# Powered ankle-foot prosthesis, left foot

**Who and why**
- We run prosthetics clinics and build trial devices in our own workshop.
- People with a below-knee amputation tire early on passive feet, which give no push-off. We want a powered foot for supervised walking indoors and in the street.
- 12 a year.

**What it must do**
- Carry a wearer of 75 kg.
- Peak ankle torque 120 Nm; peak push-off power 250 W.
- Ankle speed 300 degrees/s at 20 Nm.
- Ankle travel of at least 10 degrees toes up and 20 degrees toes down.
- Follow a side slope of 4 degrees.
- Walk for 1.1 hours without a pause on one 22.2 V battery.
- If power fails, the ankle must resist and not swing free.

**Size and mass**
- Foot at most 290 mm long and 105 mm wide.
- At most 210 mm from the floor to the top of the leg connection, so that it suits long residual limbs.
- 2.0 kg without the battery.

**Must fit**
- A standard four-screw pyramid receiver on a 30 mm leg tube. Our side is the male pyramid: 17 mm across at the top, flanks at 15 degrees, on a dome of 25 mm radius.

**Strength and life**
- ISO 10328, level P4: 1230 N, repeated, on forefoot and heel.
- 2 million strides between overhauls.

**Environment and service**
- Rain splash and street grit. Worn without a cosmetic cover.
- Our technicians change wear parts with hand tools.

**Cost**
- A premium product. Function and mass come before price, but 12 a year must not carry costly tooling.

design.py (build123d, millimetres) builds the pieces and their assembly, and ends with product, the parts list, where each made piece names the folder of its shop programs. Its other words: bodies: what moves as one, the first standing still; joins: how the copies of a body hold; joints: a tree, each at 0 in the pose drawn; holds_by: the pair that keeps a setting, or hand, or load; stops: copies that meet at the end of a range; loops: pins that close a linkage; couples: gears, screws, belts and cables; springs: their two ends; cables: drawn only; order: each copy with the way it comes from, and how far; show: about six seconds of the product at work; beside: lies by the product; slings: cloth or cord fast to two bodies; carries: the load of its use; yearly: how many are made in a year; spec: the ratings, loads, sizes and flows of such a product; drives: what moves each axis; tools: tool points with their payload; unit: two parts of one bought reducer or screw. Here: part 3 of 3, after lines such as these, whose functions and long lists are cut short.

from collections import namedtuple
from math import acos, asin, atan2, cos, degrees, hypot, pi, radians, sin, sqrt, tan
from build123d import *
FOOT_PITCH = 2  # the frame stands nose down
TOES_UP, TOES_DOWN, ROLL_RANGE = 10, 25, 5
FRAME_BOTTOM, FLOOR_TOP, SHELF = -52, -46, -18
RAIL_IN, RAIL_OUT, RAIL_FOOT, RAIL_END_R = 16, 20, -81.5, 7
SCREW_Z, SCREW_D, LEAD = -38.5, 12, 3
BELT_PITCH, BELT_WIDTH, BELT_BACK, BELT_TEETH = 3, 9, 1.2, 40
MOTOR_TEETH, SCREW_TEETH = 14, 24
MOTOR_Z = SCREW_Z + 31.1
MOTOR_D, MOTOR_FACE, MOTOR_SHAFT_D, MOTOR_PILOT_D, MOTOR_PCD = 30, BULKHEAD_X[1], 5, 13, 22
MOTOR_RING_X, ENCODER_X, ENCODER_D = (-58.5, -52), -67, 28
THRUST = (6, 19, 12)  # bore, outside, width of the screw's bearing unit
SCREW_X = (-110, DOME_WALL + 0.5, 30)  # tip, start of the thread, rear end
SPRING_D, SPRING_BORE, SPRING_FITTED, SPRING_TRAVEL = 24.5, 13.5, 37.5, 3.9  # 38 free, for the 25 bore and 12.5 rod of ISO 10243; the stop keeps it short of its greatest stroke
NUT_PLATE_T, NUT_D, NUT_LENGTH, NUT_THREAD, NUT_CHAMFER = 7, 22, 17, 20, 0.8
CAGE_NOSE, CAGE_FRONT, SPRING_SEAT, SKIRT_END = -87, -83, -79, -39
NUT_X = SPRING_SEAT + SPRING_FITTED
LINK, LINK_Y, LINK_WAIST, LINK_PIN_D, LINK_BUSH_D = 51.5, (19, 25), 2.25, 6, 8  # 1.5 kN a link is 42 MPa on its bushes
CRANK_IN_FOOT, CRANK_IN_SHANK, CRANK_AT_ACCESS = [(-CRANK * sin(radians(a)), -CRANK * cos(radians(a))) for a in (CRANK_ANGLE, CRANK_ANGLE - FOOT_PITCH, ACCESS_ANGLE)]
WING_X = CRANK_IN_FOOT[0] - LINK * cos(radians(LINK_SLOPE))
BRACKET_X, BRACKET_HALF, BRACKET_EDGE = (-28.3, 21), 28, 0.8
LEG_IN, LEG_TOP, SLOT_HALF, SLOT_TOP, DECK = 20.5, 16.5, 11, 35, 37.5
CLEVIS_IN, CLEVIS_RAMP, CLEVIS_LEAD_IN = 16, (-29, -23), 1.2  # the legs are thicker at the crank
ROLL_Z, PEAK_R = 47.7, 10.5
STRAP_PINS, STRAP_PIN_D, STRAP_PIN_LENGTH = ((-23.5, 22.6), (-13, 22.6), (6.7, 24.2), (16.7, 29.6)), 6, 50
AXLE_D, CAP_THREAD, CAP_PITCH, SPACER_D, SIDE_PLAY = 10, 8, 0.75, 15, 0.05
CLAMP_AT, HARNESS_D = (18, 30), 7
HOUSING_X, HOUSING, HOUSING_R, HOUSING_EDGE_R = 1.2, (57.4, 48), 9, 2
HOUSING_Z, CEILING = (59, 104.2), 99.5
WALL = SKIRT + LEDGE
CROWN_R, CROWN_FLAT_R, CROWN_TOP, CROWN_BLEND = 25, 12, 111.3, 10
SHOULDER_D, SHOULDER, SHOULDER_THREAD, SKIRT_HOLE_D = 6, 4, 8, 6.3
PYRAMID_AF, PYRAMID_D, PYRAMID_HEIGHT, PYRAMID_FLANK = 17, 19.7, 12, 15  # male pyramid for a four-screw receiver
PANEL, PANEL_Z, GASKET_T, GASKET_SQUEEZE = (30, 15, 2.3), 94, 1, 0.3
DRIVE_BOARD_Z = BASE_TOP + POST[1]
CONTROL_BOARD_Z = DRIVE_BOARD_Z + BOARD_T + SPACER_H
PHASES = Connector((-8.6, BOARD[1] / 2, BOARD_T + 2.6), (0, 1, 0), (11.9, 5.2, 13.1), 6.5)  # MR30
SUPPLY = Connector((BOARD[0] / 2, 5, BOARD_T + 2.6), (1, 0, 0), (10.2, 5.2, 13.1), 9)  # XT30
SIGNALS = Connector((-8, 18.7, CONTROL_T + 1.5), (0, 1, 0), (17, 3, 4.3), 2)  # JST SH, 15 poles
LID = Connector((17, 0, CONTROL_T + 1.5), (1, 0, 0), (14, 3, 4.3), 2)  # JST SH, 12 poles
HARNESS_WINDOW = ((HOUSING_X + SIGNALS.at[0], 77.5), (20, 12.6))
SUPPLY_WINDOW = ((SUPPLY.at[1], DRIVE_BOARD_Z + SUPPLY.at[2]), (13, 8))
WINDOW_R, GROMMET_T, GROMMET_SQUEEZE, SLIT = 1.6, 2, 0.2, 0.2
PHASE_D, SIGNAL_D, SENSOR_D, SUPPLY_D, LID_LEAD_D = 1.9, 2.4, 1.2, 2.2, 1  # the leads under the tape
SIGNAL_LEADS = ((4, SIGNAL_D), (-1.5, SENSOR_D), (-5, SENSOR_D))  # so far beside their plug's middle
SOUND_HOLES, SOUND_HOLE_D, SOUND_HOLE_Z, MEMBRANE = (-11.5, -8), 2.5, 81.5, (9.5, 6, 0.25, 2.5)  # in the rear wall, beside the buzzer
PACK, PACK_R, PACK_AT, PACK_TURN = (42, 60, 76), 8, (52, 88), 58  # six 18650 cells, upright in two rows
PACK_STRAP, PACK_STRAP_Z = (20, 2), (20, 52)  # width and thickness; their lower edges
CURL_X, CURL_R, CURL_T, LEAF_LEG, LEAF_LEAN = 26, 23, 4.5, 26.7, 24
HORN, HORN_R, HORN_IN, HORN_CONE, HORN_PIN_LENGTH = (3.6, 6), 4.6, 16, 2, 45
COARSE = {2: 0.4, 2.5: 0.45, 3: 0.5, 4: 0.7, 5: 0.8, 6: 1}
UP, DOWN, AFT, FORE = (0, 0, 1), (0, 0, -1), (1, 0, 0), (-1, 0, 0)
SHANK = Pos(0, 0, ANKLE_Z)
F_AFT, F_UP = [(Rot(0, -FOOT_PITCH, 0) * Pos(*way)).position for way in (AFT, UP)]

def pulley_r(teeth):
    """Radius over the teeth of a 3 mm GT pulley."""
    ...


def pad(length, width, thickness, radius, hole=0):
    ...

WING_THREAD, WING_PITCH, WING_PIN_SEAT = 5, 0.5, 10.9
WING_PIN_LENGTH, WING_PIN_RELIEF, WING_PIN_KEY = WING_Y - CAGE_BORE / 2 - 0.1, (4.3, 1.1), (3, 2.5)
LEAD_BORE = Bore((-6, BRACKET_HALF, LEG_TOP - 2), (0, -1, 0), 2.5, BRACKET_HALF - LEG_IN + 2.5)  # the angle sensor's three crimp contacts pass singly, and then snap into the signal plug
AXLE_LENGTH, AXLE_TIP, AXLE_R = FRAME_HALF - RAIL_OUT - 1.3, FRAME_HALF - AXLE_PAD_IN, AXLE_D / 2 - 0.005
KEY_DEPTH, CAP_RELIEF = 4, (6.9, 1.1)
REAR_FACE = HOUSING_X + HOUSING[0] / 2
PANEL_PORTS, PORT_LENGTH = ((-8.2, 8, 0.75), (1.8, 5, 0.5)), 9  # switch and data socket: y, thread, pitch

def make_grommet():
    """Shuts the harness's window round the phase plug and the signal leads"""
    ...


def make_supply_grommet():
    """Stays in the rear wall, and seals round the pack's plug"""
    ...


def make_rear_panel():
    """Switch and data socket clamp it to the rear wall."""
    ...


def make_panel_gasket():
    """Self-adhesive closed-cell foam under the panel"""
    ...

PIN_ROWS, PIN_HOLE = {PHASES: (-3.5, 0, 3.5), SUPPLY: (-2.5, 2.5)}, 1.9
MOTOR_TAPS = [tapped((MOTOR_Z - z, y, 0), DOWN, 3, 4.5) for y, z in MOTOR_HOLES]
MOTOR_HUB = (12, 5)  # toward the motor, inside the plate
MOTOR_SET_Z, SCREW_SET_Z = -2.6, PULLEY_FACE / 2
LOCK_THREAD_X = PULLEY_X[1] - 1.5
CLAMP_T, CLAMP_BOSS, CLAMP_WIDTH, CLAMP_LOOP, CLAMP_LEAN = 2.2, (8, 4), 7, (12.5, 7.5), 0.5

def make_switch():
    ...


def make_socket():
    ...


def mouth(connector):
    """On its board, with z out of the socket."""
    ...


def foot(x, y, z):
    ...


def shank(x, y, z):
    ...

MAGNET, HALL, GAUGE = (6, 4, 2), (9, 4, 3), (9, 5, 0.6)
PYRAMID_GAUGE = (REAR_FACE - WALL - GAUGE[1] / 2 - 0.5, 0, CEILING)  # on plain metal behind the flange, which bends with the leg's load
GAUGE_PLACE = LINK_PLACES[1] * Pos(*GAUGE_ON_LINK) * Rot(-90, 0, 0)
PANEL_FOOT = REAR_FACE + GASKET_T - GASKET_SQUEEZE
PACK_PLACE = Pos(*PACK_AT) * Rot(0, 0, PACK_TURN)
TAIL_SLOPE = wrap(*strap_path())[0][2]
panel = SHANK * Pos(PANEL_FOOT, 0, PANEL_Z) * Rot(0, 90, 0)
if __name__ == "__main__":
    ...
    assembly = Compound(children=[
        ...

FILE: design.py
        SHANK * Pos(HARNESS_WINDOW[0][0], HOUSING[1] / 2, HARNESS_WINDOW[0][1]) * Rot(90, 0, 0) * make_grommet(),  # Grommet-1
        SHANK * Location(Plane.YZ) * Pos(*SUPPLY_WINDOW[0], REAR_FACE - GROMMET_T) * make_supply_grommet(),  # Supply grommet-1
        SHANK * Location(Plane.YZ) * Pos(sum(SOUND_HOLES) / 2, SOUND_HOLE_Z, REAR_FACE - WALL - MEMBRANE[2]) * pad(*MEMBRANE),  # Sound membrane-1
        panel * Pos(0, 0, GASKET_SQUEEZE - GASKET_T) * make_panel_gasket(),  # Panel gasket-1
        panel * make_rear_panel(),  # Rear panel-1
        panel * Pos(0, PANEL_PORTS[0][0], PANEL[2]) * make_switch(),  # Switch-1
        panel * Pos(0, PANEL_PORTS[1][0], PANEL[2]) * make_socket(),  # Socket-1
    ])


def made(folder, material, finish, **more):
    return {"folder": folder, "material": material, "finish": finish, **more}


def unit(name, material, finish, grams, **more):
    return {"bought": name, "material": material, "finish": finish, "grams": grams, **more}


def thread(male, d, pitch, start, end):
    return {"male": male, "d": d, "pitch": pitch, "from": list(start), "to": list(end)}


def copies(name, count):
    return [f"{name}-{k + 1}" for k in range(count)]


def put(*names, way=None, travel=40, **more):
    return {"put": list(names), **({"from": list(way), "travel": travel} if way else {}), **more}


ALLOY, STAINLESS, BRONZE, ACETAL = "aluminium 7075-T6", "stainless steel 303", "phosphor bronze", "acetal (POM)"
TOUGH_STEEL, PIN_STEEL, CASE_STEEL = "alloy steel 42CrMo4", "stainless steel 420", "case-hardening steel 16MnCr5"
MOTOR = "brushless motor 30 x 64, 4 poles, 48 V 200 W, with Hall sensors, winding thermistor and 500-line encoder"
# Static safety 2.6 at the series spring's stop; L10 is 5 million strides of level walking
BALL_SCREW = "ball screw 12 x 3 with nut, 4 turns of 2 mm balls, 4.3 kN dynamic and 8.5 kN static, ends machined"
ANKLE_BEARING_NAME = "full-complement ball bearing 6901-2RS MAX, 12 x 24 x 6"

THRUST_BEARING = "double-row axial angular contact ball bearing ZKLN0619-2Z, 6 x 19 x 12"
NEAR, FAR = (0, -1, 0), (0, 1, 0)
TIP_AFT, TIP_UP = [(Rot(0, -FOOT_PITCH - LEAF_LEAN, 0) * Pos(*way)).position for way in (AFT, UP)]

BUNDLE = [("foot", (-80, 12, 51.6), (-1, 0.1, 0.2)), ("foot", (-91, 14, 55.5), (-0.8, 0.2, 0.6)), ("foot", (-95.5, 18, 64.5), (0, 0.4, 1)),
          ("foot", (-88, 22.5, 72), (1, 0.25, 0.4)), ("shank", (-47, 30, 84), (0.8, 0.05, 0.55)),
          ("shank", shank(BRACKET_X[0] - CLAMP_LOOP[1], CLAMP_AT[0] + CLAMP_LOOP[0], CLAMP_AT[1]), (CLAMP_LEAN, 0, 1)), ("pylon", (-24.5, 30.5, 120.5), (0.45, 0.05, 1))]


def cable(d, finish, *through):
    return {"d": d, "finish": finish, "through": [[body, [round(v, 2) for v in at], list(way)] for body, at, way in through]}


def taped(side, out, first=0):
    """The way of a lead in the taped bundle, so far beside its middle and toward the outside of its loop."""
    points = []
    for body, at, way in BUNDLE[first:]:
        outward = Vector(way).cross(Vector(FAR)).normalized()
        points.append((body, Vector(at) + outward * out + outward.cross(Vector(way)).normalized() * side, way))
    return points


def plug_end(connector, board_z, beside):
    """Where a lead enters the back of its plug."""
    at = SHANK * Pos(HOUSING_X, 0, board_z) * mouth(connector) * Pos(beside, 0, connector.plug)
    return "pylon", at.position, [-v for v in connector.way]


def up_far_wall(beside, connector, board_z):
    """From the end of the tape, up the far wall, straight through the grommet and into a plug."""
    body, end, way = plug_end(connector, board_z, beside)
    grommet = [(body, (end.X, HOUSING[1] / 2 + 1, end.Z), way)] * (connector is SIGNALS)
    return [(body, (end.X - 9, HOUSING[1] / 2 + 11, end.Z - 10), (0.5, 0, 1)), *grommet, (body, end, way)]


def from_motor(y, z):
    return "foot", foot(ENCODER_X, y, MOTOR_Z + z), FORE


def in_lid(x, y, z, way):
    return "pylon", shank(x, y, z), way


def service_loop(k):
    """70 mm or more of slack, so that the lid plug is seated with the housing held clear of the boards."""
    x, pole = PANEL_BACK - 3 + 0.8 * k, 4 - 2 * k
    return [in_lid(x, 10, PANEL_Z + 1, FAR), in_lid(x, 16, PANEL_Z - 4, DOWN), in_lid(x, 10, PANEL_Z - 8.2, NEAR), in_lid(x, -7, PANEL_Z - 6, NEAR),
            in_lid(x, -11, PANEL_Z - 9.5, DOWN), in_lid(PANEL_BACK + 0.5, pole - 4, CONTROL_BOARD_Z + LID.at[2] + 0.4 * k, FAR), plug_end(LID, CONTROL_BOARD_Z, pole)]


def pack_lead(pole):
    """From between the pack's straps to the inlet in the rear wall; it is long enough for the pack's place on the leg tube."""
    at = lambda out, up: (PACK_PLACE * Pos(PACK[0] / 2 + out, pole, (sum(PACK_STRAP_Z) + PACK_STRAP[0]) / 2 + up)).position
    body, end, way = plug_end(SUPPLY, DRIVE_BOARD_Z, pole)
    return [("foot", at(0, 0), (at(1, 0) - at(0, 0)).normalized()), ("foot", at(12, 14), UP), ("foot", at(0, 62), (-0.3, -0.6, 1)),
            (body, end + Vector(12 - pole, 45, 0), (0, -1, 0.2)), (body, end + Vector(10 - pole, 10 - pole, 0), NEAR), (body, end, way)]


PLUGS = {"Phase": "Drive board-1", "Supply": "Drive board-1", "Signal": "Control board-1", "Lid": "Control board-1"}
PANEL_BACK = PANEL_FOOT + PANEL[2] - PORT_LENGTH


product = {
    "name": "Powered ankle-foot prosthesis",
    "yearly": 12,
    "pieces": {
        "Foot frame": made("foot_frame", ALLOY, "aluminium"),
        "Cradle": made("cradle", ALLOY, "aluminium"),
        "Heel leaf": made("heel_leaf", TOUGH_STEEL, "#161616 paint"),
        "Sole": made("sole", TOUGH_STEEL, "#161616 paint"),
        "Heel bumper": made("heel_bumper", "rubber", "black rubber"),
        "Heel fitting": made("heel_fitting", ALLOY, "aluminium"),
        "Strap": made("strap", "fabric", "#e9dcb4 plastic"),
        "Strap clip": made("strap_clip", "PA12", "black plastic"),
        "Motor plate": made("motor_plate", ALLOY, "aluminium"),
        "Belt guard": made("belt_guard", "PA12", "black plastic"),
        "Front stop": made("front_stop", "rubber", "black rubber"),
        "Rear stop": made("rear_stop", "rubber", "black rubber"),
        "Spring cage": made("spring_cage", ALLOY, "aluminium"),
        "Guide shoe": made("guide_shoe", ACETAL, "black plastic"),
        "Nut plate": made("nut_plate", BRONZE, "bronze", threads=[thread(False, NUT_THREAD, 1, (0, 0, NUT_PLATE_T), (0, 0, 0))]),
        "Return ring": made("return_ring", "rubber", "black rubber"),
        "Cage cap": made("cage_cap", ALLOY, "aluminium"),
        "Link": made("link", TOUGH_STEEL, "blackened steel"),
        "Wing pin": made("wing_pin", CASE_STEEL, "blackened steel", threads=[thread(True, WING_THREAD, WING_PITCH, (0, 0, -WING_PIN_SEAT - WING_PIN_RELIEF[1]), (0, 0, -WING_PIN_LENGTH))]),
        "Shank bracket": made("shank_bracket", ALLOY, "aluminium"),
        "Inner spacer": made("inner_spacer", STAINLESS, "stainless steel"),
        "Outer spacer": made("outer_spacer", STAINLESS, "stainless steel"),
        "Axle cap": made("axle_cap", TOUGH_STEEL, "nickel", threads=[thread(True, CAP_THREAD, CAP_PITCH, (0, 0, -AXLE_LENGTH - CAP_RELIEF[1]), (0, 0, -AXLE_TIP))]),
        "Roll bush": made("roll_bush", BRONZE, "black oxide"),
        "Roll pin": made("roll_pin", PIN_STEEL, "stainless steel"),
        "Roll stop": made("roll_stop", ACETAL, "black plastic"),
        "Roll pad": made("roll_pad", "rubber", "#55573f plastic"),
        "Side block": made("side_block", ALLOY, "#45484a paint"),
        "Housing base": made("housing_base", ALLOY, "aluminium"),
        "Top housing": made("top_housing", ALLOY, "aluminium"),
        "Pyramid": made("pyramid", PIN_STEEL, "stainless steel"),
        "Thermal pad": made("thermal_pad", "silicone", "grey plastic"),
        "Battery tray": made("battery_tray", "PA12", "black plastic"),
        "Drive board": made("drive_board", "FR4", "green plastic"),
        "Control board": made("control_board", "FR4", "green plastic"),
        "Board spacer": made("board_spacer", ACETAL, "white plastic"),
        "Rear panel": made("rear_panel", "PA12", "black plastic"),
        "Panel gasket": made("panel_gasket", "foam", "black rubber"),
        "Grommet": made("grommet", "rubber", "black rubber"),
        "Supply grommet": made("supply_grommet", "rubber", "black rubber"),
        "Motor stator": unit(MOTOR, "steel", "stainless steel", 273, threads=[thread(False, 3, 0.5, b.at, (*b.at[:2], -b.threaded)) for b in MOTOR_TAPS]),
        "Motor rotor": unit(MOTOR, "steel", "steel", 12),
        "Motor flange": unit(MOTOR, "aluminium", "#c0181c paint", 15),
        "Encoder": unit(MOTOR, "plastic", "#232426 plastic", 12),
        "Motor pulley": unit("timing pulley 3MGT, 14 teeth, flanged, bore 5", "steel", "steel", 12,
                             threads=[thread(False, 3, 0.5, (-MOTOR_HUB[0] / 2, 0, MOTOR_SET_Z), (-MOTOR_SHAFT_D / 2, 0, MOTOR_SET_Z))]),
        "Screw pulley": unit("timing pulley 3MGT, 24 teeth, bore 6", "aluminium", "aluminium", 10,
                             threads=[thread(False, 3, 0.5, (pulley_r(SCREW_TEETH), 0, SCREW_SET_Z), (THRUST[0] / 2, 0, SCREW_SET_Z))]),
        "Belt": unit(f"timing belt GT3 {BELT_TEETH * BELT_PITCH}-3MGT-{BELT_WIDTH}", "rubber", "black rubber", 3),
        "Ball screw": unit(BALL_SCREW, "steel", "blackened steel", 87, threads=[thread(True, THRUST[0], COARSE[6], (0, 0, LOCK_THREAD_X), (0, 0, SCREW_X[2]))]),
        "Ball nut": unit(BALL_SCREW, "steel", "blackened steel", 45, threads=[thread(True, NUT_THREAD, 1, (0, 0, NUT_PLATE_T), (0, 0, 0))]),
        "Die spring": unit("die spring, ultra heavy, 25 x 38 free, 750 N/mm, greatest stroke 15 %", "spring steel", "blackened steel", 71),
        "Thrust inner ring": unit(THRUST_BEARING, "steel", "steel", 5),
        "Thrust outer ring": unit(THRUST_BEARING, "steel", "steel", 15),
        "Tip inner ring": {"bought": "BEARING 685"},
        "Tip outer ring": {"bought": "BEARING 685"},
        "Ankle inner ring": unit(ANKLE_BEARING_NAME, "steel", "steel", 4),
        "Ankle outer ring": unit(ANKLE_BEARING_NAME, "steel", "steel", 8),
        **{name: unit(f"hardened dowel pin ISO 8734, 6 m6 x {length:g}", "steel", "steel", round(0.22 * length, 1))
           for name, length in (("Strap pin", STRAP_PIN_LENGTH), ("Horn pin", HORN_PIN_LENGTH), ("Crank pin", BRACKET_HALF - CLEVIS_IN))},
        "Link bush": unit("steel-backed PTFE-lined plain bush ISO 3547, 6 x 8 x 6, 60 MPa rocking, dry", "steel", "bronze", 1),
        "Lock nut": {"bought": "ISO7040 M6"},
        "Roll clip": {"bought": "DIN6799 8"},
        # Screws, wing pins, axle caps and the ball nut's nose go in with medium thread locker
        **{name: {"bought": f"{size} 10.9", "finish": "zinc steel"} for name, size in {
            "Cradle screw": "ISO7380 M3x8", "Sole bolt": "ISO7380 M5x14", "Pyramid screw": "ISO10642 M3x8"}.items()},
        **{name: {"bought": "ISO4762 M3x10 12.9", "finish": "blackened steel"} for name in ("Plate screw", "Cap screw")},
        **{name: {"bought": size, "finish": "stainless steel"} for name, size in {
            "Motor screw": "ISO4762 M3x6", "Clamp screw": "ISO4762 M4x10", "Board screw": "ISO4762 M2.5x14",
            "Guard screw": "ISO4762 M2.5x16", "Stop screw": "ISO10642 M3x10", "Block screw": "ISO10642 M4x20",
            "Fitting screw": "ISO7380 M3x10", "Set screw": "ISO4026 M3x4"}.items()},
        "Housing screw": unit("socket shoulder screw 6 x 4, M5, 12.9, nickel-plated", "steel", "nickel", 4,
                              threads=[thread(True, 5, 0.8, (0, 0, -SHOULDER), (0, 0, -SHOULDER - SHOULDER_THREAD))]),
        "Angle magnet": unit("NdFeB block magnet 6 x 4 x 2", "steel", "nickel", 0.4),
        "Angle sensor": unit("linear Hall sensor 3.3 V, potted, with lead and crimp contacts", "plastic", "black plastic", 1),
        "Gauge bridge": unit("foil strain gauge, full bridge 1 kohm, coated, with lead and crimp contacts", "plastic", "#b8742c plastic", 0.3),
        "Cable clamp": unit("nylon loop cable clamp 8 mm", "PA6", "black plastic", 1),
        "Sound membrane": unit("self-adhesive acoustic vent 9.5 x 6, splash-proof membrane on a PET frame", "PET", "black plastic", 0.02),
        "Lead sleeve": unit("rubber cable sleeve grommet 1.4 x 10", "rubber", "black rubber", 0.05),
        **{name: unit(kind, "plastic", finish, grams) for name, kind, finish, grams in (
            ("Phase socket", "keyed board connector MR30PW-M, 3 poles, 30 A", "yellow plastic", 2), ("Phase plug", "keyed plug MR30-FB, 3 poles, 30 A", "yellow plastic", 1.5),
            ("Supply socket", "keyed board connector XT30PW-M, 2 poles, 30 A", "yellow plastic", 1), ("Supply plug", "keyed plug XT30U-F, 2 poles, 30 A", "yellow plastic", 1),
            ("Signal socket", "keyed board connector JST SH, 15 poles", "white plastic", 0.3), ("Signal plug", "keyed plug JST SH, 15 poles", "white plastic", 0.2),
            ("Lid socket", "keyed board connector JST SH, 12 poles", "white plastic", 0.2), ("Lid plug", "keyed plug JST SH, 12 poles", "white plastic", 0.1),
            ("Stack socket", "board-to-board socket 2 x 6, 1.27 mm", "black plastic", 0.3), ("Stack header", "board-to-board header 2 x 6, 1.27 mm", "black plastic", 0.2))},
        "Battery": unit("lithium-ion pack 6S1P 18650 in a sealed hard case, 22.2 V 2.8 Ah, 35 A cells, with 30 A protection, balancer and thermistor cut-out", "plastic", "#2a3f7a plastic", 320),
        "Pack strap": unit("hook-and-loop strap 20 x 300, with a non-slip back", "fabric", "black plastic", 5),
        **{name: unit(kind, "plastic", "black plastic", grams, threads=[thread(True, d, pitch, (0, 0, 0), (0, 0, -PORT_LENGTH))]) for name, kind, grams, (_, d, pitch) in zip(
            ("Switch", "Socket"), ("sealed latching push switch M8 with lamp, 30 V 1 A", "sealed keyed panel socket M5, 4 poles, for 3.3 V serial data"), (3, 1), PANEL_PORTS)},
    },
    "bodies": {
        "foot": ["Foot frame-1"],
        "shank": ["Shank bracket-1", *copies("Ankle outer ring", 2), *copies("Strap pin", 4), *copies("Crank pin", 2), *copies("Roll bush", 2),
                  *copies("Roll stop", 2), *copies("Stop screw", 2), "Cable clamp-1", "Clamp screw-1", "Angle sensor-1", "Lead sleeve-1"],
        "pylon": ["Housing base-1", "Top housing-1", *copies("Housing screw", 8), "Pyramid-1", *copies("Pyramid screw", 4), "Roll pin-1", "Roll clip-1",
                  *copies("Roll pad", 2), *copies("Side block", 2), *copies("Block screw", 2), "Thermal pad-1", "Drive board-1", "Control board-1", *copies("Board spacer", 4),
                  *copies("Board screw", 4), "Grommet-1", "Supply grommet-1", "Sound membrane-1",
                  "Panel gasket-1", "Rear panel-1", "Switch-1", "Socket-1", "Gauge bridge-2",
                  *[f"{name} {half}-1" for name in PLUGS for half in ("socket", "plug")], "Stack socket-1", "Stack header-1"],
        "carriage": ["Spring cage-1", *copies("Guide shoe", 2), "Cage cap-1", *copies("Cap screw", 2), *copies("Wing pin", 2), "Return ring-1", "Die spring-1"],
        "nut": ["Ball nut-1", "Nut plate-1"],
        "near link": ["Link-1", "Link bush-1", "Link bush-2"],
        "far link": ["Link-2", "Link bush-3", "Link bush-4", "Gauge bridge-1"],
        "screw": ["Ball screw-1", "Screw pulley-1", "Set screw-2", "Lock nut-1", "Thrust inner ring-1", "Tip inner ring-1"],
        "rotor": ["Motor rotor-1", "Motor pulley-1", "Set screw-1"],
    },
    "joins": [
        *[[pin, "Shank bracket-1", "press"] for pin in copies("Strap pin", 4) + copies("Crank pin", 2) + copies("Roll bush", 2) + copies("Ankle outer ring", 2)],
        *[[bush, f"Link-{k // 2 + 1}", "press"] for k, bush in enumerate(copies("Link bush", 4))],
        *[[shoe, "Spring cage-1", "press"] for shoe in copies("Guide shoe", 2)],
        ["Horn pin-1", "Heel fitting-1", "press"], ["Tip outer ring-1", "Cradle-1", "press"], ["Roll pin-1", "Housing base-1", "press"],
        ["Pyramid-1", "Top housing-1", "press"], ["Grommet-1", "Top housing-1", "press"],
        *[[f"{side} spacer-{k}", f"Ankle inner ring-{k}", "press"] for side in ("Inner", "Outer") for k in (1, 2)],
        ["Heel bumper-1", "Sole-1", "glue"], ["Front stop-1", "Cradle-1", "glue"], ["Rear stop-1", "Foot frame-1", "glue"], ["Angle magnet-1", "Cradle-1", "glue"],
        ["Angle sensor-1", "Shank bracket-1", "glue"], ["Gauge bridge-1", "Link-2", "glue"], ["Gauge bridge-2", "Top housing-1", "glue"],
        ["Battery-1", "Battery tray-1", "glue"], *[[strap, "Battery-1", "tie"] for strap in copies("Pack strap", 2)],
        *[[copy, "Top housing-1", "glue"] for copy in ("Supply grommet-1", "Sound membrane-1", "Panel gasket-1")],
        ["Strap clip-1", "Strap-1", "glue"], ["Lead sleeve-1", "Shank bracket-1", "press"],
        *[join for name, board in PLUGS.items() for join in ([f"{name} socket-1", board, "solder"], [f"{name} plug-1", f"{name} socket-1", "press"])],
        ["Stack header-1", "Drive board-1", "solder"], ["Stack socket-1", "Control board-1", "solder"],
    ],
    "joints": [
        {"name": "ankle", "type": "hinge", "on": "foot", "moves": "shank", "at": shank(0, 0, 0), "axis": FAR, "range": [-TOES_UP, TOES_DOWN]},
        {"name": "roll", "type": "hinge", "on": "shank", "moves": "pylon", "at": shank(0, 0, ROLL_Z), "axis": AFT, "range": [-ROLL_RANGE, ROLL_RANGE],
         "holds_by": ["Roll pad-1", "Shank bracket-1"]},
        {"name": "carriage", "type": "slide", "on": "foot", "moves": "carriage", "at": foot(WING_X, 0, SCREW_Z), "axis": F_AFT, "range": [-16.5, 7.2]},
        # The return ring lets the nut go about 1 mm past 0 when the drive lifts the toes; the range ends where it touches
        {"name": "series spring", "type": "slide", "on": "carriage", "moves": "nut", "at": foot(NUT_X, 0, SCREW_Z), "axis": F_AFT, "range": [-SPRING_TRAVEL, 0]},
        *[{"name": name, "type": "hinge", "on": "carriage", "moves": name, "at": foot(WING_X, s * sum(LINK_Y) / 2, SCREW_Z), "axis": FAR}
          for name, s in (("near link", -1), ("far link", 1))],
        {"name": "screw", "type": "hinge", "on": "foot", "moves": "screw", "at": foot(0, 0, SCREW_Z), "axis": F_AFT},
        {"name": "rotor", "type": "hinge", "on": "foot", "moves": "rotor", "at": foot(0, 0, MOTOR_Z), "axis": F_AFT},
    ],
    "loops": [{"between": [name, "shank"], "at": shank(CRANK_IN_SHANK[0], s * sum(LINK_Y) / 2, CRANK_IN_SHANK[1]), "axis": FAR} for name, s in (("near link", -1), ("far link", 1))],
    "couples": [
        {"follows": "screw", "drive": "carriage", "ratio": -360 / LEAD, "between": ["Ball screw-1", "Ball nut-1"], "unit": True},
        {"follows": "rotor", "drive": "screw", "between": ["Motor pulley-1", "Screw pulley-1"], "belt": "Belt-1"},
    ],
    "springs": [{"copy": "Die spring-1", "from": ["carriage", foot(SPRING_SEAT, 0, SCREW_Z)], "to": ["nut", foot(NUT_X, 0, SCREW_Z)]}],
    "stops": [{"joint": "series spring", "at": -SPRING_TRAVEL, "between": ["Nut plate-1", "Spring cage-1"]},
              {"joint": "roll", "at": ROLL_RANGE, "between": ["Top housing-1", "Roll stop-1"]}, {"joint": "roll", "at": -ROLL_RANGE, "between": ["Top housing-1", "Roll stop-2"]}],
    # The strap is set just taut with the shank upright, and marked at the first pin; from there it bends the heel leaf, whose fitting
    # comes 7 mm forward at 11 degrees and stays 4 clear of the belt guard. The strap is drawn taut and the leaf rigid
    "slings": [["Strap-1", "shank", "foot"]],
    # 120 Nm is the drive's own peak, at a crawl; at 20 Nm it makes its full speed; 11 Nm is what the motor gives for good in free air.
    # Beside the leaf, a level stride at 75 kg asks 73 Nm peak and 24 Nm RMS, 20 W in the winding. Plate and frame carry that off at 2.5 K/W,
    # so the winding settles at 95 C, of 155 allowed. On stairs and slopes the controller folds the current back by its thermistor
    "drives": [{"joint": "ankle", "by": ["Motor stator-1", "Motor rotor-1"], "rated": 11, "peak": 120, "speed": 300, "brake": False}],
    "tools": [{"on": "Pyramid-1", "at": shank(HOUSING_X, 0, CROWN_TOP + PYRAMID_HEIGHT), "payload_kg": 75}],
    # Rails: 22.2 V from the pack on the leg tube, by two AWG 16 leads and the XT30 inlet in the rear wall, behind the drive board's 30 A fuse,
    #   clamp diode, brake and 100 uF of ceramics. The pack gives the 27 A of a push-off or of the full 120 Nm, and 2 A on average, for a day's
    #   walking. Its own thermistor cuts it off when it is hot. It is unplugged and charged by its own plug;
    #   22.2 V, 0.1 A behind a 0.5 A fuse and the switch, which stops the gate drivers and the controller; from it 12 V, 20 mA for the gate drivers,
    #   5 V, 0.2 A for Hall sensors and encoder, and 3.3 V, 0.1 A for controller, inertial sensor, angle sensor, gauges, lamp and buzzer.
    # Motor: the drive board's three half bridges, 3.4 A rated and 36 A peak, by three AWG 18 leads in the taped bundle; its current is read both ways.
    # Hall sensors, encoder and winding thermistor: the controller's change, quadrature and analogue inputs, by an 8-core lead in the bundle.
    # Link gauge and angle sensor: an amplifier and two analogue inputs, by 4 and 3 cores to the same plug.
    # Pyramid gauge, switch, its lamp and the tuning socket: an amplifier and an analogue input, the switched rail, an output and the serial port,
    #   by the lid plug, whose second analogue input is spare. Lamp and buzzer warn of a low pack and a hot motor.
    # There is no holding brake: when the 12 V fails, three transistors short the winding, which then damps the ankle with 0.7 Nm for each degree a second.
    "cables": [
        cable(HARNESS_D, "black rubber", *BUNDLE),
        cable(PHASE_D, "#d0202a plastic", from_motor(9.5, 0.5), ("foot", (-80.5, 11.5, 55), (-1, 0.15, -0.1)), *taped(2.1, -0.6, 1), *up_far_wall(-3.5, PHASES, DRIVE_BOARD_Z)),
        cable(PHASE_D, "white plastic", from_motor(10.5, -5), *taped(0.7, 2.1), *up_far_wall(0, PHASES, DRIVE_BOARD_Z)),
        cable(PHASE_D, "white plastic", from_motor(8, -5.5), *taped(-1.6, 1.5), *up_far_wall(3.5, PHASES, DRIVE_BOARD_Z)),
        cable(SIGNAL_D, "white plastic", from_motor(8, -2.5), *taped(-1.4, -1.3), *up_far_wall(SIGNAL_LEADS[0][0], SIGNALS, CONTROL_BOARD_Z)),
        cable(SENSOR_D, "black plastic", ("far link", (GAUGE_PLACE * Pos(0, 0, GAUGE[2])).position, (-0.6, 0, 1)), ("foot", foot(-37, RAIL_OUT + 4.5, SHELF - 2), UP),
              ("shank", shank(-25, BRACKET_HALF + 3, 3), (0.5, 0.2, 1)), ("shank", shank(-16, BRACKET_HALF + 8, ROLL_Z - 5), UP), *up_far_wall(SIGNAL_LEADS[1][0], SIGNALS, CONTROL_BOARD_Z)),
        cable(SENSOR_D, "light grey plastic", ("shank", shank(LEAD_BORE.at[0], RAIL_IN + 0.5, LEAD_BORE.at[2]), FAR), ("shank", shank(*LEAD_BORE.at), FAR),
              ("shank", shank(LEAD_BORE.at[0] - 3, BRACKET_HALF + 7, LEG_TOP + 5), (-0.5, 0, 1)), ("shank", shank(-14, BRACKET_HALF + 8, ROLL_Z - 5), UP),
              *up_far_wall(SIGNAL_LEADS[2][0], SIGNALS, CONTROL_BOARD_Z)),
        *[cable(SUPPLY_D, finish, *pack_lead(pole)) for pole, finish in zip(PIN_ROWS[SUPPLY], ("black plastic", "#d0202a plastic"))],
        *[cable(LID_LEAD_D, "blue plastic", in_lid(PANEL_BACK, PANEL_PORTS[0][0] + y, PANEL_Z, (-1, 0.5, 0)), *service_loop(k)) for k, y in ((1, -1.5), (2, 1.5))],
        cable(LID_LEAD_D, "light grey plastic", in_lid(PYRAMID_GAUGE[0], GAUGE[0] / 4, CEILING - GAUGE[2], (0, 1, -1)), *service_loop(3)),
        cable(LID_LEAD_D, "green plastic", in_lid(PANEL_BACK, PANEL_PORTS[1][0], PANEL_Z, (-1, 2, 0)), *service_loop(4)),
    ],
    "order": [
        put("Foot frame-1"),
        put("Rear stop-1", way=-F_AFT, travel=125),
        {"group": "screw set", "steps": [put("Ball screw-1", "Ball nut-1"), put("Nut plate-1", way=-F_AFT, travel=90)]},
        {"group": "carriage", "steps": [
            put("Spring cage-1"), put("Guide shoe-1", way=NEAR), put("Guide shoe-2", way=FAR),
            put("Die spring-1", way=F_AFT, travel=75), put("@screw set", way=F_AFT, travel=110), put("Return ring-1", way=F_AFT, travel=75),
            put("Cage cap-1", way=F_AFT, travel=75), put(*copies("Cap screw", 2), way=F_AFT, travel=75)]},
        put("@carriage", way=-F_AFT, travel=160),
        put("Thrust inner ring-1", "Thrust outer ring-1", way=F_AFT),
        # Thermal paste goes on both of the plate's seats
        put("Motor plate-1", way=F_AFT), put(*copies("Plate screw", 4), way=F_AFT),
        put("Motor stator-1", "Motor rotor-1", "Motor flange-1", "Encoder-1", way=-F_AFT, travel=160), put(*copies("Motor screw", 3), way=F_AFT),
        put("Screw pulley-1", way=F_AFT), put("Lock nut-1", way=F_AFT), put("Set screw-2", way=-F_UP),
        # The belt is hooked between the motor pulley's flanges, and both slide on together; the motor is then pushed up in its slots and tightened
        {"group": "belt", "steps": [put("Motor pulley-1"), put("Belt-1", path=[list(F_UP * (MOTOR_Z - SCREW_Z)), list(F_AFT * 20)])]},
        put("@belt", way=F_AFT), put("Set screw-1", way=F_UP),
        put("Belt guard-1", way=F_AFT), put(*copies("Guard screw", 2), way=F_AFT),
        {"group": "cradle", "steps": [put("Cradle-1"), put("Tip inner ring-1", "Tip outer ring-1", way=F_AFT, travel=125), put("Front stop-1", way=F_AFT, travel=125),
                                      put("Angle magnet-1", way=UP)]},
        put("@cradle", way=-F_AFT, travel=140),
        *[{"group": f"link {k}", "steps": [put(f"Link-{k}"), put(f"Link bush-{2 * k - 1}", f"Link bush-{2 * k}", way=NEAR, travel=10), *more]}
          for k, more in ((1, []), (2, [put("Gauge bridge-1", way=F_UP)]))],
        *[{"group": f"bearing {k}", "steps": [put(f"Ankle inner ring-{k}", f"Ankle outer ring-{k}"), put(f"Inner spacer-{k}", way=inward), put(f"Outer spacer-{k}", way=outward)]}
          for k, outward, inward in ((1, NEAR, FAR), (2, FAR, NEAR))],
        {"group": "bracket", "steps": [
            put("Shank bracket-1"), put(*copies("Strap pin", 4), way=NEAR, travel=60),
            *[step for k, way in ((1, NEAR), (2, FAR)) for step in (put(f"@bearing {k}", way=way), put(f"@link {k}", way=DOWN), put(f"Crank pin-{k}", way=way))],
            put(*copies("Roll bush", 2), way=FORE, travel=12), put(*copies("Roll stop", 2), way=UP), put(*copies("Stop screw", 2), way=UP),
            put("Lead sleeve-1", way=FAR), put("Angle sensor-1", way=FORE), put("Cable clamp-1", way=FORE), put("Clamp screw-1", way=FORE)]},
        # The links go ahead into the wings' slots. The axles locate the cradle, and only then is it screwed to the cheeks
        put("@bracket", way=F_AFT, travel=100),
        put("Axle cap-1", "Wing pin-1", way=NEAR), put("Axle cap-2", "Wing pin-2", way=FAR),
        put("Cradle screw-1", "Cradle screw-3", way=NEAR), put("Cradle screw-2", "Cradle screw-4", way=FAR),
        # Sole and leaf come off by four screws, which frees the belt, the motor and the thrust bearing for service
        {"group": "leaf", "steps": [put("Heel leaf-1"), put("Heel fitting-1", way=TIP_UP), put(*copies("Fitting screw", 5), way=TIP_AFT), put("Horn pin-1", way=FAR, travel=60)]},
        put("@leaf", way=F_AFT, travel=150),
        {"group": "sole", "steps": [put("Sole-1"), put("Heel bumper-1", way=UP)]},
        put("@sole", way=-F_UP), put(*copies("Sole bolt", 4), way=-F_UP),
        put("Strap-1", in_place="threaded"), put("Strap clip-1", way=(-cos(TAIL_SLOPE), 0, -sin(TAIL_SLOPE))),
        put("Housing base-1", way=UP), put("Roll pin-1", way=FORE, travel=60), put("Roll clip-1", way=UP),
        *[put(f"{name}-{k}", way=way) for name in ("Roll pad", "Side block", "Block screw") for k, way in ((1, NEAR), (2, FAR))],
        {"group": "drive board", "steps": [put("Drive board-1"), put("Phase socket-1", "Supply socket-1", "Stack header-1", way=UP)]},
        {"group": "control board", "steps": [put("Control board-1"), put("Signal socket-1", "Lid socket-1", way=UP), put("Stack socket-1", way=DOWN)]},
        put("Thermal pad-1", way=UP), put("@drive board", way=UP), put(*copies("Board spacer", 4), way=UP),
        put("@control board", way=UP), put(*copies("Board screw", 4), way=UP),
        {"group": "housing", "steps": [
            put("Top housing-1"), *[put(copy, way=DOWN, travel=60) for copy in ("Pyramid-1", *copies("Pyramid screw", 4), "Gauge bridge-2", "Sound membrane-1")],
            put("Supply grommet-1", "Panel gasket-1", way=AFT), put("Rear panel-1", way=AFT), put("Switch-1", "Socket-1", way=AFT)]},
        # A bead of neutral-curing silicone goes on the base's top edge, under the housing's ledge, and stays off the flanks that the screws clamp
        put("Lid plug-1", way=AFT), put("@housing", way=UP, travel=50),
        *[put(f"Housing screw-{k}", f"Housing screw-{k + 1}", way=way) for k, way in ((1, NEAR), (3, FAR), (5, FORE), (7, AFT))],
        put("Signal plug-1", way=FAR), put("Grommet-1", way=FAR), put("Phase plug-1", way=FAR),
        {"group": "pack", "steps": [put("Battery tray-1"), put("Battery-1", way=UP), *[put(strap, in_place="tied") for strap in copies("Pack strap", 2)]]},
        put("@pack", way=FAR), put("Supply plug-1", way=AFT),
    ],
    "beside": ["Battery tray-1", "Battery-1", *copies("Pack strap", 2)],
    "show": [{"move": {"ankle": 10}, "seconds": 0.7}, {"move": {"ankle": -TOES_UP}, "seconds": 1.5}, {"move": {"ankle": TOES_DOWN}, "seconds": 0.9}, {"move": {"ankle": 0}, "seconds": 0.9},
             {"move": {"ankle": 10, "roll": ROLL_RANGE}, "seconds": 0.7}, {"move": {"ankle": -10, "roll": -ROLL_RANGE}, "seconds": 1}, {"move": {"ankle": 0, "roll": 0}, "seconds": 0.6}],
    "carries": [{"on": ["Pyramid-1"], "newtons": 824}],
    # The size takes in the pack that stands beside the foot; the hours are those of walking without a pause
    "spec": {"grams": 2000, "size": [284, 167, 189], "volts": 22.2, "watts": 250, "run_hours": 1.1, "loads": [{"joint": "ankle", "newton_metres": 120}]},
}
